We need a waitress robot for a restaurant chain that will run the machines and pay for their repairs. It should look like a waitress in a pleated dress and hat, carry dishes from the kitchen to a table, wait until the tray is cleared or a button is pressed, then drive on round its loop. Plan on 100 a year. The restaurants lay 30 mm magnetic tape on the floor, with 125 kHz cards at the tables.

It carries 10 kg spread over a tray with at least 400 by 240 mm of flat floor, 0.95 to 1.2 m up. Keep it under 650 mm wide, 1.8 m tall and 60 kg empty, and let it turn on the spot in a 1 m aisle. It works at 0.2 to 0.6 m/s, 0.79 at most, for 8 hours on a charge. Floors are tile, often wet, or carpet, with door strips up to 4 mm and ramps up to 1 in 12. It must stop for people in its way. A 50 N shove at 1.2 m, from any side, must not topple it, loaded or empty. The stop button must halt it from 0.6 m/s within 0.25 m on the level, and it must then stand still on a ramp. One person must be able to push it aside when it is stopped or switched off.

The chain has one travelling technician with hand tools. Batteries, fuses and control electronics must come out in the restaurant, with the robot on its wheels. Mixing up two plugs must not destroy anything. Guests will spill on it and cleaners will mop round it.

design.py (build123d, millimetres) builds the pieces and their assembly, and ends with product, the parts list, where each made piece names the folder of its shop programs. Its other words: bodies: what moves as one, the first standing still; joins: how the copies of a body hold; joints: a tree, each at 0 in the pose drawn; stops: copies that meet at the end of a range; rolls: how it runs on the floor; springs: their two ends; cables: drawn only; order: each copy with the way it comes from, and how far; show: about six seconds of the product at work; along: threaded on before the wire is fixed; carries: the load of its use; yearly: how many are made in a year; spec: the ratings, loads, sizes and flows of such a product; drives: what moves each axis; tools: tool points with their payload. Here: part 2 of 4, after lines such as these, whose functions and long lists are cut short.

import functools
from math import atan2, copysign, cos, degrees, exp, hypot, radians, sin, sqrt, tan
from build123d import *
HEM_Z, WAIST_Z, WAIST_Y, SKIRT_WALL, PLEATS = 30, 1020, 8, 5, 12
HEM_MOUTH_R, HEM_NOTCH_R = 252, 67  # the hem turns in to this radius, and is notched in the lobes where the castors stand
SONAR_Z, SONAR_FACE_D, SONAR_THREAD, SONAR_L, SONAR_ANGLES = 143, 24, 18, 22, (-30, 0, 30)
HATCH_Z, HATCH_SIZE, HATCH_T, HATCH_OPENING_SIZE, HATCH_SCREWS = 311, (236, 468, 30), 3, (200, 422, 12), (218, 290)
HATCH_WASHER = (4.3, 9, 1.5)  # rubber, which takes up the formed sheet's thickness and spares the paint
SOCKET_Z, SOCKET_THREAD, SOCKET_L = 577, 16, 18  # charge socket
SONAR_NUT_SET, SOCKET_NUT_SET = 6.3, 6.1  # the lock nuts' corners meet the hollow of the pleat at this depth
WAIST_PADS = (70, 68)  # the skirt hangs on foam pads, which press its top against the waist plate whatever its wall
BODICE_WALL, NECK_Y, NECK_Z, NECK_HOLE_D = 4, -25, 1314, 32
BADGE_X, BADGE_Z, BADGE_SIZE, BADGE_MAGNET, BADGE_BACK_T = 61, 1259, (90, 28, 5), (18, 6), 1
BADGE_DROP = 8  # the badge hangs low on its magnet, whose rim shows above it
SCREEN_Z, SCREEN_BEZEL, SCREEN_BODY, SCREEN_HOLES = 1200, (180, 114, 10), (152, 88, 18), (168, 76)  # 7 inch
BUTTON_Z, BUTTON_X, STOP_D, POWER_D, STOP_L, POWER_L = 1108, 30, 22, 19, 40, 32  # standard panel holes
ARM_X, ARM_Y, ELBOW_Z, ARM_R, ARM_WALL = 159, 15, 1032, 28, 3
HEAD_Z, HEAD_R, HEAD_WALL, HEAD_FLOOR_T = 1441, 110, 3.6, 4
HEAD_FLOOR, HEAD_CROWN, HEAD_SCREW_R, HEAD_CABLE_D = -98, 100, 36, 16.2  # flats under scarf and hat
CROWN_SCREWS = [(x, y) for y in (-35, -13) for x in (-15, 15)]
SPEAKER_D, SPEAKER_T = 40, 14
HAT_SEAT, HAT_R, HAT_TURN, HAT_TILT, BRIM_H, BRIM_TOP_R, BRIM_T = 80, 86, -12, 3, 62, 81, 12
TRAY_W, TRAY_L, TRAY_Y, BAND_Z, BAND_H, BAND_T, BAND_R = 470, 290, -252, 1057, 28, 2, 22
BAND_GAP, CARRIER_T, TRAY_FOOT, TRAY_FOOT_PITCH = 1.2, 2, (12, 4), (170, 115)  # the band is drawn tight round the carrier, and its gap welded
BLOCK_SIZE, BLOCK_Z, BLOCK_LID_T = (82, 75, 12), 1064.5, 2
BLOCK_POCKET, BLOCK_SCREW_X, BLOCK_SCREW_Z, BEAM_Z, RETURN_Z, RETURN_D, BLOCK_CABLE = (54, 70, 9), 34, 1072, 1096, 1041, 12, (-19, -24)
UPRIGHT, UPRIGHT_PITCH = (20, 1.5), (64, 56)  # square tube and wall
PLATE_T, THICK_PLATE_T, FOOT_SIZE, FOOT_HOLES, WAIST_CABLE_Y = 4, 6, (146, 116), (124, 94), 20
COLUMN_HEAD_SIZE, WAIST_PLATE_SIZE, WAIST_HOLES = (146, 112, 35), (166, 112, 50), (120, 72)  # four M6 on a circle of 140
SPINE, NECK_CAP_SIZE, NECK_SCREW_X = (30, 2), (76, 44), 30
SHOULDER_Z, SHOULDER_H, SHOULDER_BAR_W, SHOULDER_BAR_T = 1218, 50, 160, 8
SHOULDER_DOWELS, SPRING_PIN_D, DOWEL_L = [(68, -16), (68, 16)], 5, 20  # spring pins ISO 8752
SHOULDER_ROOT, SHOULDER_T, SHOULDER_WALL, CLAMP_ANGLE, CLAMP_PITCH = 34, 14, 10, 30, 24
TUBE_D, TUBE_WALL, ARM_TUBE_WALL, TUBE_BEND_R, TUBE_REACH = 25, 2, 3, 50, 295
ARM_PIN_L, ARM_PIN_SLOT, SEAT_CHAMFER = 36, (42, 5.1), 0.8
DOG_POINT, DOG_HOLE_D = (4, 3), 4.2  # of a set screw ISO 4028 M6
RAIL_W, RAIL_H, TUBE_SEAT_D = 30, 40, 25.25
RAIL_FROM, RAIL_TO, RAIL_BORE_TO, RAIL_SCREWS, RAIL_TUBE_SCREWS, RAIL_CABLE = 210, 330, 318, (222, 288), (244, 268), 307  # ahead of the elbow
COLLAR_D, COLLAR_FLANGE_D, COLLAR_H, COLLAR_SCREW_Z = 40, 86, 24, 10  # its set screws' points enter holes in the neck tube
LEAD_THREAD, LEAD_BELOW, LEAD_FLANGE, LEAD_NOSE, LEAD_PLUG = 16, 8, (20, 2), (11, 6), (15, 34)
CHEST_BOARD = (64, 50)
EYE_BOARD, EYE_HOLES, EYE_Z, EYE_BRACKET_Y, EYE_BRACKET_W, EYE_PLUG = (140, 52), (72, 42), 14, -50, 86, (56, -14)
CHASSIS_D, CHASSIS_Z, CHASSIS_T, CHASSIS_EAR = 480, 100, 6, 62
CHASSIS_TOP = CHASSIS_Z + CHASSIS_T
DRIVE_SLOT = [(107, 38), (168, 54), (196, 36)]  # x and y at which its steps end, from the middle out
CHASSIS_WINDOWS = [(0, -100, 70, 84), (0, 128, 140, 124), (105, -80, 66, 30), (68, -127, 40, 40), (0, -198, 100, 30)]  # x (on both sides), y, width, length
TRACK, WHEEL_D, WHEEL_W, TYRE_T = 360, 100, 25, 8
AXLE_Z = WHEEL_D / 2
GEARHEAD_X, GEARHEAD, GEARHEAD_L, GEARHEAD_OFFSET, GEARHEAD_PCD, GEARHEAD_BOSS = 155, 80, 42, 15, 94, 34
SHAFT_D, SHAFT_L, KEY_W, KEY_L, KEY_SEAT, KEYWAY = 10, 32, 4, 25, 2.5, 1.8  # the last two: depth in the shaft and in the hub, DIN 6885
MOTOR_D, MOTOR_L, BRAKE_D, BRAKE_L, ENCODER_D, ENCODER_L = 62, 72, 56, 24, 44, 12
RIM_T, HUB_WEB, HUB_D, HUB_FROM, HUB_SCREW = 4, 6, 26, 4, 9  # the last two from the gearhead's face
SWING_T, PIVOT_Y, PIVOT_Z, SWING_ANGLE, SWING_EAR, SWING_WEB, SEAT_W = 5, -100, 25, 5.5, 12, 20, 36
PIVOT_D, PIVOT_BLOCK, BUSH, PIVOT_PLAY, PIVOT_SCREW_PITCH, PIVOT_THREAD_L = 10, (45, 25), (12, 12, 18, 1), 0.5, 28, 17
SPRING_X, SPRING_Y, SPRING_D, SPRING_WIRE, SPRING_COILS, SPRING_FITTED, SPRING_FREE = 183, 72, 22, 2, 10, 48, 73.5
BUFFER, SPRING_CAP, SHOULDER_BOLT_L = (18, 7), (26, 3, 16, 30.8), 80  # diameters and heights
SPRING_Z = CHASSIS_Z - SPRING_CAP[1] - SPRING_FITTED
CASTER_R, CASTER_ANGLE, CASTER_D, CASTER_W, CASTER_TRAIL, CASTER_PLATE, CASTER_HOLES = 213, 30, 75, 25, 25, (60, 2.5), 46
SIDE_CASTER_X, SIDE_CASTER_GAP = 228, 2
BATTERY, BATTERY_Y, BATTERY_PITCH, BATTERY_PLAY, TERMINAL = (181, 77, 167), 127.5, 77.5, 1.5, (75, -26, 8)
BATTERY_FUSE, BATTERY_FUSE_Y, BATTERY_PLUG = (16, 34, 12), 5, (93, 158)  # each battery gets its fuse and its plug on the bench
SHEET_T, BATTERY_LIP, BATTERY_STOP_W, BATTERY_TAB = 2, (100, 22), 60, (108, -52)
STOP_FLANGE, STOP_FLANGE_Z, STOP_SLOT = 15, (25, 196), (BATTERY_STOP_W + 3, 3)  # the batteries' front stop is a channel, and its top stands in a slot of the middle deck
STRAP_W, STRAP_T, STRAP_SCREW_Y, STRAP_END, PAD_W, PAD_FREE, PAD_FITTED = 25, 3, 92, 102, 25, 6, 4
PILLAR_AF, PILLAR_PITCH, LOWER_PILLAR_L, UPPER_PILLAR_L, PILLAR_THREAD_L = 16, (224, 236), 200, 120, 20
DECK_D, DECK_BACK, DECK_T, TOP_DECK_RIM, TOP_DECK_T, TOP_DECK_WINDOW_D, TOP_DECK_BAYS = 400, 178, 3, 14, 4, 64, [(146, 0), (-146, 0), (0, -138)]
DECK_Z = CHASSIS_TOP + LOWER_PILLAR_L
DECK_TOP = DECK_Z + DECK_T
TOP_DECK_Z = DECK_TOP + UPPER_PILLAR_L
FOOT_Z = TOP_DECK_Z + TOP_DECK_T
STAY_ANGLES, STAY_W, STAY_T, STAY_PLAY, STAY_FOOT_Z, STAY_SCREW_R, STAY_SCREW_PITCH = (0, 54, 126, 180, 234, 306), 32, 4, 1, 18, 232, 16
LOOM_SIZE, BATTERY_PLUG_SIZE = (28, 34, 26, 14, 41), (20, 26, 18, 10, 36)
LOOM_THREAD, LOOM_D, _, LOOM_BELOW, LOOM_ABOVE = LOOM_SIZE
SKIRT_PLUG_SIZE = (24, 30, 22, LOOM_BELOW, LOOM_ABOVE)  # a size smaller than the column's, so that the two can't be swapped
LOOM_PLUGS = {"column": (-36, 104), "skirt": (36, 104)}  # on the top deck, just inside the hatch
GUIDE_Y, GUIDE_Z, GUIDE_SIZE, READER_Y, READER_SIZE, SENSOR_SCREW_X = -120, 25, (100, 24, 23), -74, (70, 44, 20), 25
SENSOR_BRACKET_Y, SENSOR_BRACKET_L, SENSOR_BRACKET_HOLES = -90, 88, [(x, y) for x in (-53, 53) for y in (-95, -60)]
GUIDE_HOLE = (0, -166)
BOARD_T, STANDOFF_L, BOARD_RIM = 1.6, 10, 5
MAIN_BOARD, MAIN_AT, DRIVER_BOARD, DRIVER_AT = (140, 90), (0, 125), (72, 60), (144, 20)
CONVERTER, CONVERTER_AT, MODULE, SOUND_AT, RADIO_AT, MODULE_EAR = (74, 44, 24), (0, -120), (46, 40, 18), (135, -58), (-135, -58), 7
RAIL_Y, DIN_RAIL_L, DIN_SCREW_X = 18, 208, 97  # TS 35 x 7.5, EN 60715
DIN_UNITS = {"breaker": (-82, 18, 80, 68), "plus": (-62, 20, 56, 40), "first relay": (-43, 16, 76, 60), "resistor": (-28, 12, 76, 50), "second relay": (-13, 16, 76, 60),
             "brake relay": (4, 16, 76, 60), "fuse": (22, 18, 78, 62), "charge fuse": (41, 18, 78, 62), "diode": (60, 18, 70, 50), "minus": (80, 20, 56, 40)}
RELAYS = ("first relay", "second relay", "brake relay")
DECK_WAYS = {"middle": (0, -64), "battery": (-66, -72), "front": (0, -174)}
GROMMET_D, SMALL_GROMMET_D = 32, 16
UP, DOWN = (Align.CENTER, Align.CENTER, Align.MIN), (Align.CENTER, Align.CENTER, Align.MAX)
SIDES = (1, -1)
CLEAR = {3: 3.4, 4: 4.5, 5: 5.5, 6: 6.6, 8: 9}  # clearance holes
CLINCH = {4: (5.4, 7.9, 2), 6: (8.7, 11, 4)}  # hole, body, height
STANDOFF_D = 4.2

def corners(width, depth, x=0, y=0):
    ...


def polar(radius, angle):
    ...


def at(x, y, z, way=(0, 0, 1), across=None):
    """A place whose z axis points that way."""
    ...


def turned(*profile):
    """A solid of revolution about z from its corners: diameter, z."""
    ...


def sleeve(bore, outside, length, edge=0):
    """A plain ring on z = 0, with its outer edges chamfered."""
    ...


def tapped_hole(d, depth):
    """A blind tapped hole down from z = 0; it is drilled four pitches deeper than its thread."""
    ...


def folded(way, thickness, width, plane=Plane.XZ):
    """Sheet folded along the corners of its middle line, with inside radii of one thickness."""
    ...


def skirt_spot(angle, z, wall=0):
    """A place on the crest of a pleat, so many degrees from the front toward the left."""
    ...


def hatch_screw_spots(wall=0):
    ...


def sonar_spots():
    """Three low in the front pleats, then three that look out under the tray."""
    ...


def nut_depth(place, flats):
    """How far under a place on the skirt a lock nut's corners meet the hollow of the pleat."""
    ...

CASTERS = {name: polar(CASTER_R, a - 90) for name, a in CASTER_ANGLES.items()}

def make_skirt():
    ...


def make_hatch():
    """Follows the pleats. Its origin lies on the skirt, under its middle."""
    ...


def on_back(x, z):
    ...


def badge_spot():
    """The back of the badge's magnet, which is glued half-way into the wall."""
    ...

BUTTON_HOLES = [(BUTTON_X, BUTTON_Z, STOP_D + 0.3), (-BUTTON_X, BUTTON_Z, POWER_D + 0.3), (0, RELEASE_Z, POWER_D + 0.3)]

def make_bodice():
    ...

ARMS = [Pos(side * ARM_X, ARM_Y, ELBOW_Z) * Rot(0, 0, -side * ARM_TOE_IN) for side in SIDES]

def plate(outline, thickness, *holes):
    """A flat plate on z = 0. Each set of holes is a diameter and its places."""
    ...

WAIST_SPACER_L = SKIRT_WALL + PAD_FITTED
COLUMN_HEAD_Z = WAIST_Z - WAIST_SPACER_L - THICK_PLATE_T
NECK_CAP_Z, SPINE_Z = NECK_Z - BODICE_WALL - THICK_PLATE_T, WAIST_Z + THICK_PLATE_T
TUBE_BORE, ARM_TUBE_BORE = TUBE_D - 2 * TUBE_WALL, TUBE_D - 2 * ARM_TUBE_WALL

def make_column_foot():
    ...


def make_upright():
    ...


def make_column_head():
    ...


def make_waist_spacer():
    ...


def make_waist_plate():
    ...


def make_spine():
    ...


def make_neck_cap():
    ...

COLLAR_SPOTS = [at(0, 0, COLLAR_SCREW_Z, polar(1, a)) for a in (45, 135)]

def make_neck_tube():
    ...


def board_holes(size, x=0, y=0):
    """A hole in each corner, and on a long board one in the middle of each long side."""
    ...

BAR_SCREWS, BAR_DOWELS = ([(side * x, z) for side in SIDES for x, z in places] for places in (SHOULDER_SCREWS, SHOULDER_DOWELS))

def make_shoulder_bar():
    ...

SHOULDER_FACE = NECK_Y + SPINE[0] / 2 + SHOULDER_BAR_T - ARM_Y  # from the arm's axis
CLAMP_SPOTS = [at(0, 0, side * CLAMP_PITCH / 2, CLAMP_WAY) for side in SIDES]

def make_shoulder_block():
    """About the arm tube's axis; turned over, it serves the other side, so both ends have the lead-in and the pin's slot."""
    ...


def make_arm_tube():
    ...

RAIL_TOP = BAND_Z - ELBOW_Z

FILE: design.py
def make_tray_rail():
    """Slides on the arm tube up to a step and lies in the palm; its black end shows under the tray. The tray's socket screws into its outer side."""
    with BuildPart() as part:
        with Locations((0, -(RAIL_FROM + RAIL_TO) / 2, RAIL_TOP)):
            Box(RAIL_W, RAIL_TO - RAIL_FROM, RAIL_H, align=DOWN)
        with Locations(at(0, -RAIL_FROM, 0, (0, 1, 0))):
            CounterSinkHole(TUBE_SEAT_D / 2, TUBE_SEAT_D / 2 + SEAT_CHAMFER, TUBE_REACH - RAIL_FROM, counter_sink_angle=90)
            Cylinder(ARM_TUBE_BORE / 2, RAIL_BORE_TO - RAIL_FROM, align=DOWN, mode=Mode.SUBTRACT)
        with Locations(*[(0, -s) for s in RAIL_SCREWS + RAIL_TUBE_SCREWS]):
            Cylinder(3, RAIL_TOP, align=UP, mode=Mode.SUBTRACT)
        with Locations(at(0, -RAIL_CABLE, 0, (1, 0, 0))):
            Cylinder(LEAD_THREAD / 2, RAIL_W, mode=Mode.SUBTRACT)
    return part.part


COLLAR_PROFILE = [(TUBE_SEAT_D + 1, 0), (COLLAR_D - 1, 0), (COLLAR_D, 0.5), (COLLAR_D, COLLAR_H - PLATE_T), (COLLAR_FLANGE_D, COLLAR_H - PLATE_T),
                  (COLLAR_FLANGE_D, COLLAR_H), (TUBE_SEAT_D, COLLAR_H), (TUBE_SEAT_D, 0.5)]


def make_neck_collar():
    blank = turned(*COLLAR_PROFILE)
    with BuildPart() as part:
        add(blank)
        with PolarLocations(HEAD_SCREW_R, 4):
            Cylinder(CLEAR[4] / 2, COLLAR_H, align=UP, mode=Mode.SUBTRACT)
        with Locations(*COLLAR_SPOTS):
            Cylinder(3, COLLAR_D / 2 + 1, align=UP, mode=Mode.SUBTRACT)
    return part.part


CROWN_Y = (CROWN_SCREWS[0][1] + CROWN_SCREWS[-1][1]) / 2


def make_crown_plate():
    return plate(RectangleRounded(46, 38, 8), SHEET_T, (CLEAR[4], [(x, y - CROWN_Y) for x, y in CROWN_SCREWS]))


def make_eye_bracket():
    floor = HEAD_FLOOR + HEAD_FLOOR_T + SHEET_T / 2
    strip = folded([(16, floor), (-21, floor), (-21, -42), (EYE_BRACKET_Y, -42), (EYE_BRACKET_Y, EYE_Z + EYE_HOLES[1] / 2 + 7)], SHEET_T, EYE_BRACKET_W, Plane.YZ)
    with BuildPart() as part:
        add(strip)
        for x, d in ((0, LEAD_THREAD + 7), (HEAD_SCREW_R, CLINCH[4][0]), (-HEAD_SCREW_R, CLINCH[4][0])):
            with Locations((x, 0, floor)):
                Cylinder(d / 2, 2 * SHEET_T, mode=Mode.SUBTRACT)
        with Locations(*[at(x, EYE_BRACKET_Y, z, (0, 1, 0)) for x, z in corners(*EYE_HOLES, y=EYE_Z)]):
            Cylinder(STANDOFF_D / 2, 2 * SHEET_T, mode=Mode.SUBTRACT)
    return part.part


# ================================================================ chassis and decks
SWING_X = GEARHEAD_X + SWING_T  # the outer face of the swing bracket's side plate
PIVOT_X = SWING_X + PIVOT_PLAY + BUSH[3] + PIVOT_BLOCK[0] / 2
PILLARS = corners(*PILLAR_PITCH)
BATTERY_YS = [BATTERY_Y - side * BATTERY_PITCH / 2 for side in SIDES]
BATTERY_SCREWS = [*((side * BATTERY_TAB[0], BATTERY_Y + BATTERY_TAB[1]) for side in SIDES), (0, BATTERY_Y + STRAP_SCREW_Y)]  # the last also holds the strap
SIDE_CASTERS = [(side * SIDE_CASTER_X, 0) for side in SIDES]
CASTER_SEATS = [*CASTERS.values(), *SIDE_CASTERS]
CASTER_SCREWS = [hole for seat in CASTER_SEATS for hole in corners(CASTER_HOLES, CASTER_HOLES, *seat)]
PIVOT_SCREWS = [(side * PIVOT_X + way * PIVOT_SCREW_PITCH / 2, PIVOT_Y) for side in SIDES for way in SIDES]
SPRING_BOLTS = [(side * SPRING_X, SPRING_Y) for side in SIDES]
SENSOR_SCREWS = [(side * SENSOR_SCREW_X, y) for y in (GUIDE_Y, READER_Y) for side in SIDES]
STAYS = [Rot(0, 0, a - 90) for a in STAY_ANGLES]
STAY_HOLES = [(STAY_SCREW_R, side * STAY_SCREW_PITCH / 2) for side in SIDES]
STAY_SCREWS = [(p.X, p.Y) for stay in STAYS for hole in STAY_HOLES for p in [(stay * Pos(*hole)).position]]
BATTERY_SOCKETS = [(side * BATTERY_PLUG[0], BATTERY_PLUG[1]) for side in SIDES]
DRIVERS_AT = [(side * DRIVER_AT[0], DRIVER_AT[1]) for side in SIDES]
DECK_STANDOFFS = board_holes(MAIN_BOARD, *MAIN_AT) + [p for place in DRIVERS_AT for p in board_holes(DRIVER_BOARD, *place)]
MODULE_SCREWS = [(x + side * (size[0] / 2 + MODULE_EAR), y) for size, (x, y) in ((CONVERTER, CONVERTER_AT), (MODULE, SOUND_AT), (MODULE, RADIO_AT)) for side in SIDES]
DIN_SCREWS = [(side * DIN_SCREW_X, RAIL_Y) for side in SIDES]


def make_chassis():
    with BuildSketch() as outline:  # with an ear over each castor
        Circle(CHASSIS_D / 2)
        with Locations(*CASTER_SEATS):
            RectangleRounded(CHASSIS_EAR, CHASSIS_EAR, 8)
        fillet([v for v in outline.vertices() if abs(hypot(v.X, v.Y) - CHASSIS_D / 2) < 0.01], 4)
    with BuildSketch() as slot:  # for the two drive units, and windows that lighten the plate
        for (inner, _), (outer, half) in zip([(0, 0), *DRIVE_SLOT], DRIVE_SLOT):
            with GridLocations(inner + outer, 0, 2, 1):
                Rectangle(outer - inner, 2 * half)
        fillet(slot.vertices(), 3)
        for x, y, width, length in CHASSIS_WINDOWS:
            with GridLocations(2 * x, 0, 2 if x else 1, 1), Locations((0, y)):
                RectangleRounded(width, length, 12)
    return plate(outline.sketch - slot.sketch, CHASSIS_T,
                 (CLEAR[8], PILLARS), (CLEAR[6], PIVOT_SCREWS), (SMALL_GROMMET_D, [GUIDE_HOLE]),
                 (8, SPRING_BOLTS), (6, CASTER_SCREWS + BATTERY_SCREWS), (5, SENSOR_BRACKET_HOLES + STAY_SCREWS))


BATTERY_REACH, STRAP_TOP = (BATTERY_PITCH + BATTERY[1]) / 2 + BATTERY_PLAY, BATTERY[2] + PAD_FITTED + STRAP_T
STOP_Y = -BATTERY_REACH - SHEET_T / 2  # the middle of the front stop's web, from the batteries' middle


def make_middle_deck():
    """Cut back behind the main board, where the batteries' leads come up."""
    with BuildSketch() as outline:
        Circle(DECK_D / 2)
        split(bisect_by=Plane.XZ.offset(-DECK_BACK), keep=Keep.TOP)
        fillet([v for v in outline.vertices() if v.Y > DECK_BACK - 1], 20)
        with Locations((0, BATTERY_Y + STOP_Y)):
            SlotOverall(*STOP_SLOT, mode=Mode.SUBTRACT)
    return plate(outline.sketch, DECK_T, (CLEAR[8], PILLARS), (GROMMET_D, DECK_WAYS.values()), (BATTERY_PLUG_SIZE[0] + 0.5, BATTERY_SOCKETS),
                 (STANDOFF_D, DECK_STANDOFFS), (CLINCH[4][0], MODULE_SCREWS + DIN_SCREWS))


def make_top_deck():
    """A plate from the column to the four pillars, with a bay in its front and in each side."""
    with BuildSketch() as outline:
        RectangleRounded(*(pitch + 2 * TOP_DECK_RIM for pitch in PILLAR_PITCH), TOP_DECK_RIM)
        with Locations(*TOP_DECK_BAYS):
            Circle(60, mode=Mode.SUBTRACT)
        fillet([v for v in outline.vertices() if min(abs(v.X), abs(v.Y)) < 70], 8)
    return plate(outline.sketch, TOP_DECK_T, (CLEAR[8], PILLARS), (LOOM_THREAD + 0.5, [LOOM_PLUGS["column"]]), (SKIRT_PLUG_SIZE[0] + 0.5, [LOOM_PLUGS["skirt"]]),
                 (CLINCH[6][0], corners(*FOOT_HOLES, y=WAIST_Y)), (TOP_DECK_WINDOW_D, [(0, WAIST_Y)]))


def pillar(length):
    hole = tapped_hole(8, PILLAR_THREAD_L)
    with BuildPart() as part:
        with BuildSketch():
            RegularPolygon(PILLAR_AF / 2, 6, major_radius=False)
        extrude(amount=length)
        add([Pos(0, 0, length) * hole, Rot(180, 0, 0) * hole], mode=Mode.SUBTRACT)
    return part.part


def make_lower_pillar():
    return pillar(LOWER_PILLAR_L)


def make_upper_pillar():
    return pillar(UPPER_PILLAR_L)


def make_battery_tray():
    """Open at the back, so that the batteries slide out through the hatch. Its front stop is held at both ends and bears 10 g; the strap's tip passes through it."""
    side, front, floor, (lip_l, lip_h) = BATTERY[0] / 2 + BATTERY_PLAY + SHEET_T / 2, STOP_Y, SHEET_T / 2, BATTERY_LIP
    flat_x, flat_front, flat_rear = side - 1.5 * SHEET_T, front + 1.5 * SHEET_T, BATTERY_REACH - 6
    flange, (low, high) = BATTERY_STOP_W / 2 + 2.5 * SHEET_T, STOP_FLANGE_Z
    lips = Pos(0, flat_rear - lip_l / 2) * folded([(-side, lip_h), (-side, floor), (side, floor), (side, lip_h)], SHEET_T, lip_l)
    stop = folded([(front, DECK_TOP - CHASSIS_TOP), (front, floor), (STRAP_END, floor)], SHEET_T, BATTERY_STOP_W, Plane.YZ)
    flanges = Pos(0, 0, (low + high) / 2) * folded([(-flange, front - STOP_FLANGE), (-flange, front), (flange, front), (flange, front - STOP_FLANGE)], SHEET_T, high - low, Plane.XY)
    with BuildPart() as part:
        add([lips, stop, flanges])
        chamfer(part.edges().filter_by(Axis.Y).group_by(Axis.Z)[-1], 1)
        with BuildSketch():
            with Locations((0, (flat_front + flat_rear) / 2)):
                Rectangle(2 * flat_x, flat_rear - flat_front)
            with Locations((0, BATTERY_TAB[1])):
                RectangleRounded(2 * BATTERY_TAB[0] + 20, 24, 3)
        extrude(amount=SHEET_T)
        with Locations((0, front, SHEET_T + STRAP_TOP)):
            Box(STRAP_W + 1.5, 2 * SHEET_T, STRAP_T + 1, align=DOWN, mode=Mode.SUBTRACT)
        with Locations(*[(x, y - BATTERY_Y) for x, y in BATTERY_SCREWS]):
            Hole(CLEAR[6] / 2)
    return part.part


# its middle line: tip, bend, bend, foot
STRAP_WAY = [(y, z - STRAP_T / 2) for y, z in ((-BATTERY_REACH - 10, STRAP_TOP), (BATTERY_REACH + STRAP_T / 2, STRAP_TOP), (BATTERY_REACH + STRAP_T / 2, STRAP_T), (STRAP_END, STRAP_T))]


def make_battery_strap():
    strip = folded(STRAP_WAY, STRAP_T, STRAP_W, Plane.YZ)
    with BuildPart() as part:
        add(strip)
        with Locations((0, STRAP_SCREW_Y)):
            Hole(CLEAR[6] / 2)
    return part.part


def make_hem_stay():
    """Screwed under the chassis; its bend leads the hem's mouth on to its leg. x runs outward from the robot's axis."""
    head, leg = CHASSIS_Z - STAY_T / 2, HEM_MOUTH_R - STAY_PLAY - STAY_T / 2
    strip = folded([(STAY_SCREW_R - 8, head), (leg, head), (leg, STAY_FOOT_Z)], STAY_T, STAY_W)
    with BuildPart() as part:
        add(strip)
        with Locations(*[(x, y, head) for x, y in STAY_HOLES]):
            Cylinder(CLEAR[5] / 2, 2 * STAY_T, mode=Mode.SUBTRACT)
    return part.part


SENSOR_TOP = GUIDE_Z + GUIDE_SIZE[2]


def make_sensor_bracket():
    """Aluminium, so that it leaves the tape's field alone."""
    top, floor = CHASSIS_Z - SHEET_T / 2, SENSOR_TOP + SHEET_T / 2
    strip = folded([(-62, top), (-41, top), (-41, floor), (41, floor), (41, top), (62, top)], SHEET_T, SENSOR_BRACKET_L)
    with BuildPart() as part:
        add(strip)
        for d, z, places in ((CLEAR[5], top, SENSOR_BRACKET_HOLES), (CLEAR[4], floor, SENSOR_SCREWS)):
            with Locations(*[(x, y - SENSOR_BRACKET_Y, z) for x, y in places]):
                Cylinder(d / 2, 2 * SHEET_T, mode=Mode.SUBTRACT)
    return part.part


def make_main_board():
    return plate(RectangleRounded(*MAIN_BOARD, 3), BOARD_T, (3.2, board_holes(MAIN_BOARD)))


def make_driver_board():
    return plate(RectangleRounded(*DRIVER_BOARD, 3), BOARD_T, (3.2, board_holes(DRIVER_BOARD)))


def make_chest_board():
    return plate(RectangleRounded(*CHEST_BOARD, 3), BOARD_T, (3.2, board_holes(CHEST_BOARD)))


def make_eye_board():
    return plate(RectangleRounded(*EYE_BOARD, 8), BOARD_T, (3.2, corners(*EYE_HOLES)))


# ================================================================ drive units; round pieces lie along z, which points outward
GEARHEAD_HOLES = [(GEARHEAD_OFFSET + u, v) for a in range(45, 360, 90) for u, v in [polar(GEARHEAD_PCD / 2, a)]]  # up, across
FORK_W = 2 * (PIVOT_X - GEARHEAD_X)
FORK_X, PIVOT_DROP = GEARHEAD_X + FORK_W, CHASSIS_Z - PIVOT_Z
RIM_D = WHEEL_D - 2 * TYRE_T


def swing_bracket():
    """The left one, about its pivot: side plate, a fork round the pivot block ahead of the tyre, and the spring's seat behind it."""
    side = GEARHEAD_X + SWING_T / 2
    ear, web, axle_y, axle_z = 2 * PIVOT_X - side, -SWING_WEB - SWING_T / 2, -PIVOT_Y, AXLE_Z - PIVOT_Z
    front, rear, low, high = axle_y - GEARHEAD / 2 - 3, axle_y + GEARHEAD / 2 + 3, axle_z + GEARHEAD_OFFSET - GEARHEAD / 2 - 2, axle_z + GEARHEAD_OFFSET + GEARHEAD / 2 + 2
    seat_y, seat_z = SPRING_Y - PIVOT_Y, SPRING_Z - PIVOT_Z - SWING_T / 2
    tail, tail_z = seat_y + SEAT_W / 2, seat_z + 2 * SWING_T
    fork = folded([(side, 0), (side, web), (ear, web), (ear, 16)], SWING_T, 2 * SWING_EAR, Plane.XY)
    seat = Pos(0, seat_y) * folded([(side, tail_z + SWING_T), (side, seat_z), (SPRING_X + 16, seat_z)], SWING_T, SEAT_W)
    with BuildPart() as part:
        with BuildSketch(Plane.YZ.offset(GEARHEAD_X)) as sketch:
            Polygon((0, -SWING_EAR), (16, -SWING_EAR), (front, low), (rear, low), (rear, tail_z), (tail, tail_z), (tail, tail_z + 18), (rear, tail_z + 26), (rear, high),
                    (front, high), (front, axle_z + 10), (16, SWING_EAR), (0, SWING_EAR), align=None)
            fillet([v for v in sketch.vertices() if v.X > 1 and (v.X < tail - 1 or v.Y > tail_z + 1)], 4)
        extrude(amount=SWING_T)
        add([fork, seat])
        with BuildSketch(Plane.YZ):
            Circle(PIVOT_D / 2)
            for d, places in ((GEARHEAD_BOSS + 0.3, [(0, 0)]), (CLEAR[5], GEARHEAD_HOLES)):
                with Locations(*[(axle_y + across, axle_z + up) for up, across in places]):
                    Circle(d / 2)
        extrude(amount=FORK_X, mode=Mode.SUBTRACT)
        with BuildSketch(Plane.XY.offset(seat_z)):
            with Locations((SPRING_X, seat_y - 1)):
                SlotOverall(19, 11, rotation=90)
        extrude(amount=SWING_T, both=True, mode=Mode.SUBTRACT)
    return part.part


def make_left_swing_bracket():
    return swing_bracket()


def make_right_swing_bracket():
    left = swing_bracket()
    with BuildPart() as part:
        mirror(left, about=Plane.YZ)
    return part.part

def make_pivot_block():
    """Hangs under the chassis."""
    (length, depth), hole = PIVOT_BLOCK, tapped_hole(6, PIVOT_THREAD_L)
    with BuildPart() as part:
        with Locations((0, 0, PIVOT_DROP)):
            Box(length, depth, PIVOT_DROP + SWING_EAR, align=DOWN)
        with Locations(*[at(side * length / 2, 0, 0, (side, 0, 0)) for side in SIDES]):
            CounterSinkHole(BUSH[0] / 2, BUSH[0] / 2 + 0.5, length, counter_sink_angle=90)
        with Locations(*[(side * PIVOT_SCREW_PITCH / 2, 0, PIVOT_DROP) for side in SIDES]):
            add(hole, mode=Mode.SUBTRACT)
    return part.part


PIN_GRIP = FORK_W + PIVOT_PLAY
PIN_D, PIN_GROOVE = PIVOT_D - 0.04, (8, 1.05)  # for a clip DIN 6799 8
PIN_PROFILE = [(PIN_D - 1.6, -PIN_GRIP - 4), (PIN_D, -PIN_GRIP - 3.2), (PIN_D, 0), (14, 0), (14, 2.5), (13, 3)]


def make_pivot_pin():
    blank, groove = turned((0, PIN_PROFILE[0][1]), *PIN_PROFILE, (0, PIN_PROFILE[-1][1])), sleeve(PIN_GROOVE[0], 12, PIN_GROOVE[1])
    with BuildPart() as part:
        add(blank)
        add(Pos(0, 0, -PIN_GRIP - PIN_GROOVE[1]) * groove, mode=Mode.SUBTRACT)
    return part.part


CAP_PROFILE = [(SPRING_CAP[2] - 2, -SPRING_CAP[3]), (SPRING_CAP[2], 1 - SPRING_CAP[3]), (SPRING_CAP[2], 0), (SPRING_CAP[0], 0), (SPRING_CAP[0], SPRING_CAP[1])]
CAP_BORE = 10.2


def make_spring_cap():
    """Guides the spring; its end is the bump stop."""
    return turned((CAP_BORE, CAP_PROFILE[0][1]), *CAP_PROFILE, (CAP_BORE, CAP_PROFILE[-1][1]))


def make_spring():
    return sleeve(SPRING_D - 2 * SPRING_WIRE, SPRING_D, SPRING_FITTED)


# ================================================================ standard parts
CAP_HEADS = {5: (8.5, 5, 4), 6: (10, 6, 5), 8: (13, 8, 6)}  # diameter, height, key
BUTTON_HEADS = {3: (5.7, 1.65, 2), 4: (7.6, 2.2, 2.5), 5: (9.5, 2.75, 3), 6: (10.5, 3.3, 4), 8: (14, 4.4, 5)}


def socketed(blank, top, key, depth):
    with BuildPart() as part:
        add(blank)
        with BuildSketch(Plane.XY.offset(top)):
            RegularPolygon(key / 2, 6, major_radius=False)
        extrude(amount=-depth, mode=Mode.SUBTRACT)
    return part.part


def shank(d, length):
    return [(0, -length), (0.8 * d, -length), (d, 0.1 * d - length), (d, 0)]


@functools.cache
def cap_screw(d, length):
    head, high, key = CAP_HEADS[d]
    return socketed(turned(*shank(d, length), (head, 0), (head, 0.9 * high), (0.9 * head, high), (0, high)), high, key, 0.55 * high)


@functools.cache
def button_screw(d, length):
    head, high, key = BUTTON_HEADS[d]
    return socketed(turned(*shank(d, length), (head, 0), (head, 0.15 * high), (0.88 * head, 0.45 * high), (0.68 * head, 0.8 * high), (1.2 * key, high), (0, high)), high, key, 0.6 * high)


@functools.cache
def set_screw(d, length):
    return socketed(turned(*shank(d, length), (0, 0)), 0, d / 2, 0.4 * length)


@functools.cache
def clinch_nut(d):
    hole, body, high = CLINCH[d]
    return turned((d, -0.9), (hole, -0.9), (hole, 0), (body, 0), (body, high), (d, high))


@functools.cache
def insert(d, length):
    return turned((d, -length), (d + 1, -length), (d + 1, 0), (d, 0))


def panel_nut(d, flats, high):
    with BuildPart() as part:
        with BuildSketch():
            RegularPolygon(flats / 2, 6, major_radius=False)
            Circle(d / 2, mode=Mode.SUBTRACT)
        extrude(amount=high)
    return part.part


def dog_screw(d, length):
    """A set screw with a full dog point, ISO 4028. The shoulder behind its point lies on z = 0."""
    point, long = DOG_POINT
    return socketed(turned((0, -long), (point, -long), (point, 0), (d, 0), (d, length - long), (0, length - long)), length - long, d / 2, 0.3 * length)


def spring_pin(length):
    return Pos(0, 0, -length / 2) * sleeve(SPRING_PIN_D - 2, SPRING_PIN_D, length, 0.4)


def make_board_spacer():
    """Hexagonal, with a stud below and a tapped hole above."""
    with BuildPart() as part:
        with BuildSketch():
            RegularPolygon(5.5 / 2, 6, major_radius=False)
        extrude(amount=STANDOFF_L)
        Cylinder(1.5, 6, align=DOWN)
        with Locations((0, 0, STANDOFF_L)):
            Hole(1.5, 8)
    return part.part


def open_ring(bore, outside, thickness, mouth):
    return plate(Circle(outside / 2) - Circle(bore / 2) - Rectangle(outside, mouth, align=(Align.MIN, Align.CENTER)), thickness)


def make_shoulder_bolt():
    return socketed(turned((0, -SHOULDER_BOLT_L - 13), (8, -SHOULDER_BOLT_L - 13), (8, -SHOULDER_BOLT_L), (10, -SHOULDER_BOLT_L), (10, 0), (16, 0), (16, 7), (0, 7)), 7, 5, 4)


def make_bush():
    return turned((PIVOT_D, -BUSH[1]), (BUSH[0], -BUSH[1]), (BUSH[0], 0), (BUSH[2], 0), (BUSH[2], BUSH[3]), (PIVOT_D, BUSH[3]))


def grommet(hole, lip=3, length=8):
    return turned((hole - 5, -length), (hole + 0.8, -length), (hole + 0.8, 0), (hole + 2 * lip, 0), (hole + 2 * lip, 2), (hole - 5, 2))


def make_din_rail():
    with BuildPart() as part:
        with BuildSketch(Plane.YZ):
            Polygon((-13.5, 0), (13.5, 0), (13.5, 6.5), (17.5, 6.5), (17.5, 7.5), (12.5, 7.5), (12.5, 1), (-12.5, 1), (-12.5, 7.5), (-17.5, 7.5), (-17.5, 6.5), (-13.5, 6.5), align=None)
        extrude(amount=DIN_RAIL_L / 2, both=True)
        with GridLocations(2 * DIN_SCREW_X, 0, 2, 1):
            Hole(CLEAR[4] / 2)
    return part.part


# ================================================================ bought units
def make_gearmotor():
    """Gearhead, motor, brake and encoder. The mounting face lies on z = 0 and the output shaft on the z axis."""
    with BuildPart() as part:
        with BuildSketch():
            with Locations((GEARHEAD_OFFSET, 0)):
                RectangleRounded(GEARHEAD, GEARHEAD, 6)
        extrude(amount=-GEARHEAD_L)
        with Locations((GEARHEAD_OFFSET, 0, -GEARHEAD_L)):
            Cylinder(MOTOR_D / 2, MOTOR_L, align=DOWN)
            Cylinder(BRAKE_D / 2, MOTOR_L + BRAKE_L, align=DOWN)
            Cylinder(ENCODER_D / 2, MOTOR_L + BRAKE_L + ENCODER_L, align=DOWN)
        Cylinder(GEARHEAD_BOSS / 2, 2, align=UP)
        Cylinder(SHAFT_D / 2 + 0.03, 40, mode=Mode.SUBTRACT)
        with Locations(*GEARHEAD_HOLES):
            Hole(2.5, 15)
    return part.part


def make_gearmotor_shaft():
    with BuildPart() as part:
        with Locations((0, 0, SHAFT_L)):
            Cylinder(SHAFT_D / 2 - 0.01, SHAFT_L + 19.9, align=DOWN)
        with BuildSketch(Plane((SHAFT_D / 2 - KEY_SEAT, 0, SHAFT_L - 2 - KEY_L / 2), x_dir=(0, 0, 1), z_dir=(1, 0, 0))):
            SlotOverall(KEY_L, KEY_W)
        extrude(amount=KEY_W)
    return part.part


RIM_FROM = (TRACK - WHEEL_W) / 2 - GEARHEAD_X
HUB_SCREW_SPOT, KEY_TOP = at(0, 0, HUB_SCREW, (1, 0, 0)), SHAFT_D / 2 - KEY_SEAT + KEY_W


def make_wheel_hub():
    """From the gearhead's face. Its set screw bears on the key."""
    inner, web, rim_to = RIM_D - 2 * RIM_T, RIM_FROM + (WHEEL_W - HUB_WEB) / 2, RIM_FROM + WHEEL_W
    blank = turned((SHAFT_D + 1, HUB_FROM), (HUB_D, HUB_FROM), (HUB_D, web), (inner, web), (inner, RIM_FROM), (RIM_D, RIM_FROM), (RIM_D, rim_to), (inner, rim_to),
                   (inner, web + HUB_WEB), (HUB_D, web + HUB_WEB), (HUB_D, SHAFT_L), (SHAFT_D, SHAFT_L), (SHAFT_D, HUB_FROM + 0.5))
    with BuildPart() as part:
        add(blank)
        Box(SHAFT_D / 2 + KEYWAY, KEY_W, SHAFT_L, align=(Align.MIN, Align.CENTER, Align.MIN), mode=Mode.SUBTRACT)
        with Locations(HUB_SCREW_SPOT * Pos(0, 0, KEY_TOP)):
            Cylinder(2.5, HUB_D / 2, align=UP, mode=Mode.SUBTRACT)
    return part.part


CASTER_RACE_D, CASTER_RACE_Z, CASTER_CORE_D, CASTER_LEG_T = 44, CHASSIS_Z - 8, 57, 2.5
CASTER_LEGS = [Plane.YZ.offset(side * (CASTER_W + CASTER_LEG_T + 1) / 2) for side in SIDES]


def caster_top():
    return Pos(0, 0, CHASSIS_Z - CASTER_PLATE[1]) * plate(RectangleRounded(CASTER_PLATE[0], CASTER_PLATE[0], 6), CASTER_PLATE[1], (CLEAR[6], corners(CASTER_HOLES, CASTER_HOLES)))


def make_caster_plate():
    top = caster_top()
    with BuildPart() as part:
        add(top)
        with Locations((0, 0, CHASSIS_Z)):
            Cylinder(CASTER_RACE_D / 2, CHASSIS_Z - CASTER_RACE_Z, align=DOWN)
            Cylinder(5, CHASSIS_Z - CASTER_RACE_Z + 5, align=DOWN)
        with Locations((0, 0, CASTER_RACE_Z - 5)):
            Cylinder(8, 2, align=DOWN)
    return part.part


def make_caster_fork():
    axle, top = (CASTER_TRAIL, CASTER_D / 2), CASTER_RACE_Z - 0.05
    with BuildPart() as part:
        with Locations((0, 0, top)):
            Cylinder(CASTER_RACE_D / 2, 4.9, align=DOWN)
            Hole(5.05)
        with BuildSketch(*CASTER_LEGS):
            Polygon((-15, top - 1), (-15, top - 12), (axle[0] - 8, axle[1] - 8), (axle[0] + 9, axle[1] - 8), (axle[0] + 9, axle[1] + 9), (15, top - 1), align=None)
        extrude(amount=CASTER_LEG_T / 2, both=True)
        with Locations(at(0, *axle, (1, 0, 0))):
            Cylinder(4, CASTER_W + 10)
    return part.part


def make_side_caster_fork():
    top, axle, under = caster_top(), CASTER_D / 2 + SIDE_CASTER_GAP, CHASSIS_Z - CASTER_PLATE[1]
    with BuildPart() as part:
        add(top)
        with BuildSketch(*CASTER_LEGS):
            Polygon((-24, under), (-9, axle - 8), (9, axle - 8), (24, under), align=None)
        extrude(amount=CASTER_LEG_T / 2, both=True)
        with Locations(at(0, 0, axle, (1, 0, 0))):
            Cylinder(4, CASTER_W + 10)
    return part.part


def make_caster_wheel():
    return sleeve(8.1, CASTER_CORE_D, CASTER_W)


def tyre(bore, outside, width, edge):
    ring = sleeve(bore, outside, width)
    with BuildPart() as part:
        add(ring)
        fillet(part.edges().filter_by(GeomType.CIRCLE).group_by(SortBy.RADIUS)[-1], edge)
    return part.part


def make_tyre():
    return tyre(RIM_D, WHEEL_D, WHEEL_W, 4)


def make_caster_tyre():
    return tyre(CASTER_CORE_D, CASTER_D, CASTER_W, 6)


def make_battery():
    with BuildPart() as part:
        Box(*BATTERY, align=UP)
        fillet(part.edges(), 3)
        with Locations(*[(side * TERMINAL[0], TERMINAL[1], BATTERY[2]) for side in SIDES]):
            Box(12, 12, TERMINAL[2], align=UP)
    return part.part


def make_terminal_cover():
    with BuildPart() as part:
        Box(16, 16, TERMINAL[2] + 2, align=UP)
        Box(11.6, 11.6, TERMINAL[2], align=UP, mode=Mode.SUBTRACT)
        with Locations(at(0, 0, TERMINAL[2] / 2, (0, 1, 0))):  # the lead leaves to the rear
            Cylinder(2.5, 10, align=UP, mode=Mode.SUBTRACT)
    return part.part


def make_battery_fuse():
    with BuildPart() as part:
        Box(*BATTERY_FUSE, align=UP)
        fillet(part.edges().filter_by(Axis.Y).group_by(Axis.Z)[-1], 3)
    return part.part


RING_FROM, RING_TO = 3, 13  # the thread that a round plug's ring screws on


def round_socket(panel, ring, collar, below, _):
    return turned((0, -below), (panel, -below), (panel, 0), (ring, 0), (ring, RING_FROM), (collar, RING_FROM), (collar, RING_TO), (0, RING_TO))


def round_plug(panel, ring, collar, _, above):
    return turned((0, RING_TO), (collar, RING_TO), (collar, RING_FROM + 1), (ring, RING_FROM + 1), (ring, RING_TO + 6), (panel, RING_TO + 8), (panel, above), (0, above))


def make_lead_socket():
    (flange, high), (nose, deep) = LEAD_FLANGE, LEAD_NOSE
    return turned((0, -LEAD_BELOW), (LEAD_THREAD, -LEAD_BELOW), (LEAD_THREAD, 0), (flange, 0), (flange, high), (nose + 1, high), (nose, high - 0.5), (nose, -deep), (0, -deep))


def make_lead_plug():
    (nose, deep), (body, length) = LEAD_NOSE, LEAD_PLUG
    return turned((0, -deep), (nose - 1, -deep), (nose, 0.5 - deep), (nose, LEAD_FLANGE[1]), (body, LEAD_FLANGE[1]), (body, length - 8), (9, length), (0, length))


def sensor_box(size):
    """Hangs under z = 0 by two tapped holes."""
    with BuildPart() as part:
        Box(*size, align=DOWN)
        fillet(part.edges().filter_by(Axis.Z), 3)
        with GridLocations(2 * SENSOR_SCREW_X, 0, 2, 1):
            Hole(2, 9)
    return part.part


def module(size, aerial=0):
    """A cased module with two ears."""
    with BuildPart() as part:
        Box(*size, align=UP)
        fillet(part.edges().filter_by(Axis.Z), 3)
        with BuildSketch():
            RectangleRounded(size[0] + 4 * MODULE_EAR, 16, 4)
        extrude(amount=2)
        with GridLocations(size[0] + 2 * MODULE_EAR, 0, 2, 1):
            Hole(CLEAR[4] / 2)
        if aerial:
            with Locations((-size[0] / 4, 0, size[2])):
                Cylinder(4, aerial, align=UP)
    return part.part


def din_unit(name):
    """Its two latches snap under the flanges of a TS 35 rail that lies along x on z = 0."""
    _, width, length, height = DIN_UNITS[name]
    with BuildPart() as part:
        with BuildSketch(Plane.YZ):
            for across, low, high, mode in ((length, 4, 40, Mode.ADD), (45, 4, height, Mode.ADD), (41, 4, 20, Mode.SUBTRACT), (33, 7.5, 20, Mode.ADD)):
                with Locations((0, (low + high) / 2)):
                    Rectangle(across, high - low, mode=mode)
            for side in SIDES:
                Polygon(*[(side * y, z) for y, z in ((17.5, 21), (17.5, 6.5), (16.9, 6.5), (17.9, 4), (18.9, 4), (18.9, 21))][::side], align=None)
        extrude(amount=width / 2, both=True)
        if name == "breaker":
            with Locations((0, 6, height)):
                Box(width - 6, 6, 8, align=UP)
    return part.part


def make_sonar():
    return turned((0, -SONAR_L), (SONAR_THREAD, -SONAR_L), (SONAR_THREAD, 0), (SONAR_FACE_D, 0), (SONAR_FACE_D, 1.5), (SONAR_FACE_D - 4, 3), (16, 3), (16, 2.2), (15, 2.2), (15, 3), (0, 3))


def make_charge_socket():
    return turned((0, -SOCKET_L), (SOCKET_THREAD, -SOCKET_L), (SOCKET_THREAD, 0), (20, 0), (20, 2), (16, 2), (16, 6), (13, 6), (13, -5), (0, -5))


def make_socket_cap():
    return turned((0, 6), (15.6, 6), (15.6, 2), (20, 2), (20, 6.5), (18, 7.5), (0, 7.5))


def make_screen():
    with BuildPart() as part:
        with BuildSketch():
            RectangleRounded(*SCREEN_BEZEL[:2], 6)
        extrude(amount=SCREEN_BEZEL[2])
        chamfer(part.faces().sort_by(Axis.Z)[-1].edges(), 1.5)
        with BuildSketch():
            RectangleRounded(*SCREEN_BODY[:2], 6)
        extrude(amount=-SCREEN_BODY[2])
        with Locations((0, 0, SCREEN_BEZEL[2])):
            Box(*SCREEN_BODY[:2], 2, align=DOWN, mode=Mode.SUBTRACT)
        with Locations(*corners(*SCREEN_HOLES)):
            Hole(CLEAR[3] / 2)
    return part.part


def make_stop_button():
    return turned((0, -STOP_L), (STOP_D - 1, -STOP_L), (STOP_D - 1, -14), (STOP_D, -14), (STOP_D, 0), (30, 0), (30, 8), (18, 8), (18, 13), (40, 13), (40, 18), (34, 22), (20, 24), (0, 24))


def push_button(d, length, head):
    return turned((0, -length), (d, -length), (d, 0), (head, 0), (head, 1), (head - 2, 2.5), (d - 3, 2.5), (d - 3, 3.5), (0, 3.5))


def make_speaker():
    return turned((0, -SPEAKER_T), (22, -SPEAKER_T), (22, -8), (SPEAKER_D - 4, -4), (SPEAKER_D, -4), (SPEAKER_D, 0), (SPEAKER_D - 4, 0), (12, -5), (0, -4))


def make_beam_head():
    with BuildPart() as part:
        with Locations((0, -2, 0)):
            Box(14.5, 10, BLOCK_POCKET[2] - 1, align=DOWN)
        Cylinder(1.2, BLOCK_POCKET[2] - 0.5, align=DOWN)
    return part.part


# ================================================================ places
AXLES = [at(0, 0, AXLE_Z, (side, 0, 0), (0, 0, 1)) for side in SIDES]
CASTER_AXLES = [at(x - CASTER_W / 2, y + CASTER_TRAIL, CASTER_D / 2, (1, 0, 0)) for x, y in CASTERS.values()]
SIDE_AXLES = [at(x - CASTER_W / 2, y, CASTER_D / 2 + SIDE_CASTER_GAP, (1, 0, 0)) for x, y in SIDE_CASTERS]
HEAD = Pos(0, NECK_Y, HEAD_Z)
HAT = HEAD * Rot(HAT_TILT, 0, 0) * Rot(0, 0, HAT_TURN) * Pos(0, 0, HAT_SEAT)
COLLAR = HEAD * Pos(0, 0, HEAD_FLOOR - COLLAR_H)
EYES = HEAD * at(0, EYE_BRACKET_Y + SHEET_T / 2, EYE_Z, (0, -1, 0), (1, 0, 0))  # the standoffs' feet
SHOULDERS = [Pos(side * ARM_X, ARM_Y, SHOULDER_Z) * Rot(0, 90 - side * 90, 0) for side in SIDES]
BLOCKS = [at(side * (TRAY_W / 2 + BLOCK_LID_T), TRAY_Y, BLOCK_Z, (side, 0, 0), (0, side, 0)) for side in SIDES]
BLOCK_SCREWS = [block * Pos(side * BLOCK_SCREW_X, BLOCK_SCREW_Z - BLOCK_Z) for block in BLOCKS for side in SIDES]
CHEST = at(0, ARM_Y + SHOULDER_FACE, SHOULDER_Z, (0, 1, 0), (-1, 0, 0))  # the spacers' feet
LEAD_SOCKETS = [*(arm * at(side * RAIL_W / 2, -RAIL_CABLE, 0, (side, 0, 0)) for arm, side in zip(ARMS, SIDES)), HEAD * at(0, 0, HEAD_FLOOR, (0, 0, -1))]
BUTTONS = [on_back(x, z) for x, z, _ in BUTTON_HOLES]
SCREEN = on_back(0, SCREEN_Z)
BADGE = badge_spot() * Pos(0, -BADGE_DROP, BADGE_MAGNET[1] + BADGE_BACK_T)
FLIP = Rot(180, 0, 0)
BOARD_Z = DECK_Z + STANDOFF_L
TRAY_Z = BAND_Z + CARRIER_T + TRAY_FOOT[1]
BATTERY_Z = CHASSIS_TOP + SHEET_T
BATTERIES = [Pos(0, y, BATTERY_Z) for y in BATTERY_YS]


def level(places, z, flip=False):
    return [Pos(x, y, z) * (FLIP if flip else Location()) for x, y in places]


def on_axles(*xs, places=((0, 0),)):
    return [axle * Pos(up, across, x) for axle in AXLES for x in xs for up, across in places]


def spread(places, piece):
    return [place * piece for place in places]


if __name__ == "__main__":
    assembly = Compound(children=[
        Pos(0, 0, CHASSIS_Z) * make_chassis(),  # Chassis-1
        *spread(level(CASTERS.values(), 0), make_caster_plate()),  # Caster plate
        *spread(level(CASTERS.values(), 0), make_caster_fork()),  # Caster fork
        *spread(CASTER_AXLES, make_caster_wheel()),  # Caster wheel
        *spread(CASTER_AXLES, make_caster_tyre()),  # Caster tyre
        *spread(level(SIDE_CASTERS, 0), make_side_caster_fork()),  # Side caster fork
        *spread(SIDE_AXLES, make_caster_wheel()),  # Side caster wheel
        *spread(SIDE_AXLES, make_caster_tyre()),  # Side caster tyre
        *spread(level(CASTER_SCREWS, CHASSIS_Z - CASTER_PLATE[1], True), button_screw(6, 8)),  # Caster screw
        Pos(0, PIVOT_Y, PIVOT_Z) * make_left_swing_bracket(),  # Left swing bracket-1
        Pos(0, PIVOT_Y, PIVOT_Z) * make_right_swing_bracket(),  # Right swing bracket-1
        *spread([Pos(side * PIVOT_X, PIVOT_Y, PIVOT_Z) for side in SIDES], make_pivot_block()),  # Pivot block
        *spread([at(side * PIVOT_X + way * PIVOT_BLOCK[0] / 2, PIVOT_Y, PIVOT_Z, (way, 0, 0)) for side in SIDES for way in SIDES], make_bush()),  # Pivot bush
        *spread(level(PIVOT_SCREWS, CHASSIS_TOP), cap_screw(6, 20)),  # Pivot block screw
        *spread([at(side * FORK_X, PIVOT_Y, PIVOT_Z, (side, 0, 0)) for side in SIDES], make_pivot_pin()),  # Pivot pin
        *spread([at(side * (FORK_X - PIN_GRIP), PIVOT_Y, PIVOT_Z, (-side, 0, 0), (0, 0, -1)) for side in SIDES], open_ring(8, 16, 1, 7)),  # Pivot clip
        *spread(level(SPRING_BOLTS, CHASSIS_Z - SHOULDER_BOLT_L), sleeve(9.7, *BUFFER)),  # Buffer
        *spread(level(SPRING_BOLTS, SPRING_Z), make_spring()),  # Spring
        *spread(level(SPRING_BOLTS, SPRING_Z + SPRING_FITTED), make_spring_cap()),  # Spring cap
        *spread(level(SPRING_BOLTS, CHASSIS_Z - SHOULDER_BOLT_L, True), make_shoulder_bolt()),  # Spring bolt
        *spread(level(SPRING_BOLTS, CHASSIS_TOP), panel_nut(8, 13, 6.8)),  # Spring bolt nut
        *spread(on_axles(GEARHEAD_X), make_gearmotor()),  # Gearmotor
        *spread(on_axles(GEARHEAD_X), make_gearmotor_shaft()),  # Gearmotor shaft
        *spread(on_axles(SWING_X, places=GEARHEAD_HOLES), cap_screw(5, 12)),  # Gearmotor screw
        *spread(on_axles(GEARHEAD_X), make_wheel_hub()),  # Wheel hub
        *spread(on_axles(GEARHEAD_X + RIM_FROM), make_tyre()),  # Tyre
        *spread([place * HUB_SCREW_SPOT * Pos(0, 0, KEY_TOP + 6) for place in on_axles(GEARHEAD_X)], set_screw(5, 6)),  # Hub screw
        *spread(STAYS, make_hem_stay()),  # Hem stay
        *spread(level(STAY_SCREWS, CHASSIS_Z - STAY_T, True), button_screw(5, 10)),  # Stay screw
        Pos(0, SENSOR_BRACKET_Y) * make_sensor_bracket(),  # Sensor bracket-1
        Pos(0, GUIDE_Y, SENSOR_TOP) * sensor_box(GUIDE_SIZE),  # Guide sensor-1
        Pos(0, READER_Y, SENSOR_TOP) * sensor_box(READER_SIZE),  # Card reader-1
        *spread(level(SENSOR_SCREWS, SENSOR_TOP + SHEET_T), button_screw(4, 8)),  # Sensor screw
        *spread(level(SENSOR_BRACKET_HOLES, CHASSIS_Z - SHEET_T, True), button_screw(5, 8)),  # Sensor bracket screw
        Pos(0, BATTERY_Y, CHASSIS_TOP) * make_battery_tray(),  # Battery tray-1
        *spread(level(BATTERY_SCREWS[:2], BATTERY_Z), button_screw(6, 8)),  # Battery tray screw
        *spread(BATTERIES, make_battery()),  # Battery
        *spread([place * Pos(side * TERMINAL[0], TERMINAL[1], BATTERY[2]) for place in BATTERIES for side in SIDES], make_terminal_cover()),  # Terminal cover
        *spread([place * Pos(TERMINAL[0], BATTERY_FUSE_Y, BATTERY[2]) for place in BATTERIES], make_battery_fuse()),  # Battery fuse
        *spread(level(BATTERY_SOCKETS, DECK_TOP), round_socket(*BATTERY_PLUG_SIZE)),  # Battery socket
        *spread(level(BATTERY_SOCKETS, DECK_Z, True), panel_nut(BATTERY_PLUG_SIZE[0], 24, 4)),  # Battery socket nut
        *spread(level(BATTERY_SOCKETS, DECK_TOP), round_plug(*BATTERY_PLUG_SIZE)),  # Battery plug
        Pos(0, BATTERY_Y, BATTERY_Z) * make_battery_strap(),  # Battery strap-1
        *spread([place * Pos(0, 0, BATTERY[2] + PAD_FITTED) for place in BATTERIES], Box(PAD_W, PAD_W, PAD_FREE, align=DOWN)),  # Battery pad
        Pos(*BATTERY_SCREWS[2], BATTERY_Z + STRAP_T) * button_screw(6, 12),  # Strap screw-1
        *spread(level(PILLARS, CHASSIS_TOP), make_lower_pillar()),  # Lower pillar
        *spread(level(PILLARS, DECK_TOP), make_upper_pillar()),  # Upper pillar
        *spread(level(PILLARS, DECK_TOP + 14), Cylinder(4, 30, align=DOWN)),  # Pillar stud
        *spread(level(PILLARS, CHASSIS_Z, True) + level(PILLARS, FOOT_Z), button_screw(8, 20)),  # Pillar screw
        Pos(0, 0, DECK_Z) * make_middle_deck(),  # Middle deck-1
        *spread(level(DECK_STANDOFFS, DECK_Z) + [EYES * Pos(x, y) for x, y in corners(*EYE_HOLES)], sleeve(3, STANDOFF_D, STANDOFF_L)),  # Standoff
        *spread(level(MODULE_SCREWS + DIN_SCREWS, DECK_Z, True) + [HEAD * Pos(side * HEAD_SCREW_R, 0, HEAD_FLOOR + HEAD_FLOOR_T + SHEET_T) for side in SIDES], clinch_nut(4)),  # Clinch nut M4
        *spread(level(DECK_WAYS.values(), DECK_TOP) + [Pos(0, WAIST_CABLE_Y, SPINE_Z)], grommet(GROMMET_D)),  # Grommet
        Pos(*GUIDE_HOLE, CHASSIS_TOP) * grommet(SMALL_GROMMET_D),  # Small grommet-1
        Pos(*MAIN_AT, BOARD_Z) * make_main_board(),  # Main board-1
        *spread(level(DRIVERS_AT, BOARD_Z), make_driver_board()),  # Driver board
        *spread(level(DECK_STANDOFFS, BOARD_Z + BOARD_T) + [EYES * Pos(x, y, STANDOFF_L + BOARD_T) for x, y in corners(*EYE_HOLES)], button_screw(3, 8)),  # Board screw
        *spread([CHEST * Pos(x, y) for x, y in board_holes(CHEST_BOARD)], make_board_spacer()),  # Board spacer
        CHEST * Pos(0, 0, STANDOFF_L) * make_chest_board(),  # Chest board-1
        *spread([CHEST * Pos(x, y, STANDOFF_L + BOARD_T) for x, y in board_holes(CHEST_BOARD)], button_screw(3, 8)),  # Board screw
        Pos(*CONVERTER_AT, DECK_TOP) * module(CONVERTER),  # Converter-1
        Pos(*SOUND_AT, DECK_TOP) * module(MODULE),  # Sound module-1
        Pos(*RADIO_AT, DECK_TOP) * module(MODULE, aerial=60),  # Radio-1
        Pos(0, RAIL_Y, DECK_TOP) * make_din_rail(),  # DIN rail-1
        *spread(level(MODULE_SCREWS, DECK_TOP + 2) + level(DIN_SCREWS, DECK_TOP + 1), button_screw(4, 8)),  # Deck screw
        Pos(DIN_UNITS["fuse"][0], RAIL_Y, DECK_TOP) * din_unit("fuse"),  # Fuse holder-1
        Pos(DIN_UNITS["charge fuse"][0], RAIL_Y, DECK_TOP) * din_unit("charge fuse"),  # Charge fuse holder-1
        Pos(DIN_UNITS["diode"][0], RAIL_Y, DECK_TOP) * din_unit("diode"),  # Charge diode-1
        Pos(DIN_UNITS["breaker"][0], RAIL_Y, DECK_TOP) * din_unit("breaker"),  # Breaker-1
        *spread([Pos(DIN_UNITS[name][0], RAIL_Y, DECK_TOP) for name in RELAYS], din_unit(RELAYS[0])),  # Relay
        Pos(DIN_UNITS["resistor"][0], RAIL_Y, DECK_TOP) * din_unit("resistor"),  # Precharge resistor-1
        *spread([Pos(DIN_UNITS[pole][0], RAIL_Y, DECK_TOP) for pole in ("plus", "minus")], din_unit("plus")),  # Terminal block

        Pos(0, 0, TOP_DECK_Z) * make_top_deck(),  # Top deck-1
        *spread(level(corners(*FOOT_HOLES, y=WAIST_Y), TOP_DECK_Z, True), clinch_nut(6)),  # Clinch nut M6
        Pos(*LOOM_PLUGS["column"], FOOT_Z) * round_socket(*LOOM_SIZE),  # Loom socket-1
        Pos(*LOOM_PLUGS["column"], TOP_DECK_Z) * FLIP * panel_nut(LOOM_THREAD, LOOM_D, 4),  # Loom socket nut-1
        Pos(*LOOM_PLUGS["column"], FOOT_Z) * round_plug(*LOOM_SIZE),  # Loom plug-1
        Pos(*LOOM_PLUGS["skirt"], FOOT_Z) * round_socket(*SKIRT_PLUG_SIZE),  # Skirt socket-1
        Pos(*LOOM_PLUGS["skirt"], TOP_DECK_Z) * FLIP * panel_nut(*SKIRT_PLUG_SIZE[:2], 4),  # Skirt socket nut-1
        Pos(*LOOM_PLUGS["skirt"], FOOT_Z) * round_plug(*SKIRT_PLUG_SIZE),  # Skirt plug-1
        Pos(0, WAIST_Y, FOOT_Z) * make_column_foot(),  # Column foot-1
        *spread(level(corners(*UPRIGHT_PITCH, y=WAIST_Y), FOOT_Z + PLATE_T), make_upright()),  # Upright
        Pos(0, WAIST_Y, COLUMN_HEAD_Z) * make_column_head(),  # Column head-1
        *spread(level(corners(*FOOT_HOLES, y=WAIST_Y), FOOT_Z + PLATE_T), button_screw(6, 12)),  # Column screw
        Location() * make_skirt(),  # Skirt-1
        *spread(level(corners(*WAIST_PADS, y=WAIST_Y), COLUMN_HEAD_Z + THICK_PLATE_T), Box(PAD_W, PAD_W, PAD_FREE, align=UP)),  # Waist pad
        *spread(sonar_spots(), make_sonar()),  # Sonar
        *spread([skirt_spot(a, SONAR_Z) * Pos(0, 0, -SONAR_NUT_SET) * FLIP for a in SONAR_ANGLES] + [place * Pos(0, 0, -nut_depth(place, 24)) * FLIP for place in sonar_spots()[3:]], panel_nut(SONAR_THREAD, 24, 4)),  # Sonar nut
        skirt_spot(180, SOCKET_Z) * make_charge_socket(),  # Charge socket-1
        skirt_spot(180, SOCKET_Z) * Pos(0, 0, -SOCKET_NUT_SET) * FLIP * panel_nut(SOCKET_THREAD, 19, 3),  # Charge socket nut-1
        skirt_spot(180, SOCKET_Z) * make_socket_cap(),  # Socket cap-1
        skirt_spot(180, HATCH_Z) * make_hatch(),  # Hatch-1
        *spread(hatch_screw_spots(0.5) + [HEAD * Pos(x, y, HEAD_CROWN) for x, y in CROWN_SCREWS] + [HEAD * Pos(0, side * HEAD_SCREW_R, HEAD_FLOOR) * FLIP for side in SIDES], insert(4, 4)),  # Insert M4
        *spread(hatch_screw_spots(-HATCH_T), sleeve(*HATCH_WASHER)),  # Hatch washer
        *spread(hatch_screw_spots(-HATCH_T - 0.85 * HATCH_WASHER[2]), button_screw(4, 10)),  # Hatch screw
        *spread(level(corners(*WAIST_HOLES, y=WAIST_Y), WAIST_Z - WAIST_SPACER_L), make_waist_spacer()),  # Waist spacer
        Pos(0, WAIST_Y, WAIST_Z) * make_waist_plate(),  # Waist plate-1
        Pos(0, NECK_Y, SPINE_Z) * make_spine(),  # Spine-1
        at(0, NECK_Y + SPINE[0] / 2, SHOULDER_Z, (0, 1, 0), (1, 0, 0)) * make_shoulder_bar(),  # Shoulder bar-1
        Pos(0, NECK_Y, NECK_CAP_Z) * make_neck_cap(),  # Neck cap-1
        Pos(0, NECK_Y, NECK_CAP_Z + THICK_PLATE_T) * make_neck_tube(),  # Neck tube-1
        *spread(level(corners(*WAIST_HOLES, y=WAIST_Y), SPINE_Z), button_screw(6, 25)),  # Waist screw
        Location() * make_bodice(),  # Bodice-1
        *spread([Pos(side * NECK_SCREW_X, NECK_Y, NECK_Z) for side in SIDES], button_screw(5, 10)),  # Bodice screw
        *spread(SHOULDERS, make_shoulder_block()),  # Shoulder block
        *spread([CHEST * Pos(-x, z, SHOULDER_T) for x, z in BAR_SCREWS], cap_screw(8, 22)),  # Shoulder screw
        *spread([CHEST * Pos(-x, z, SHOULDER_T - DOWEL_L / 2) for x, z in BAR_DOWELS], spring_pin(DOWEL_L)),  # Shoulder pin
        *spread([place * spot * Pos(0, 0, TUBE_D / 2) for place in SHOULDERS for spot in CLAMP_SPOTS], dog_screw(6, 12)),  # Arm clamp screw
        *spread(ARMS, make_arm_tube()),  # Arm tube
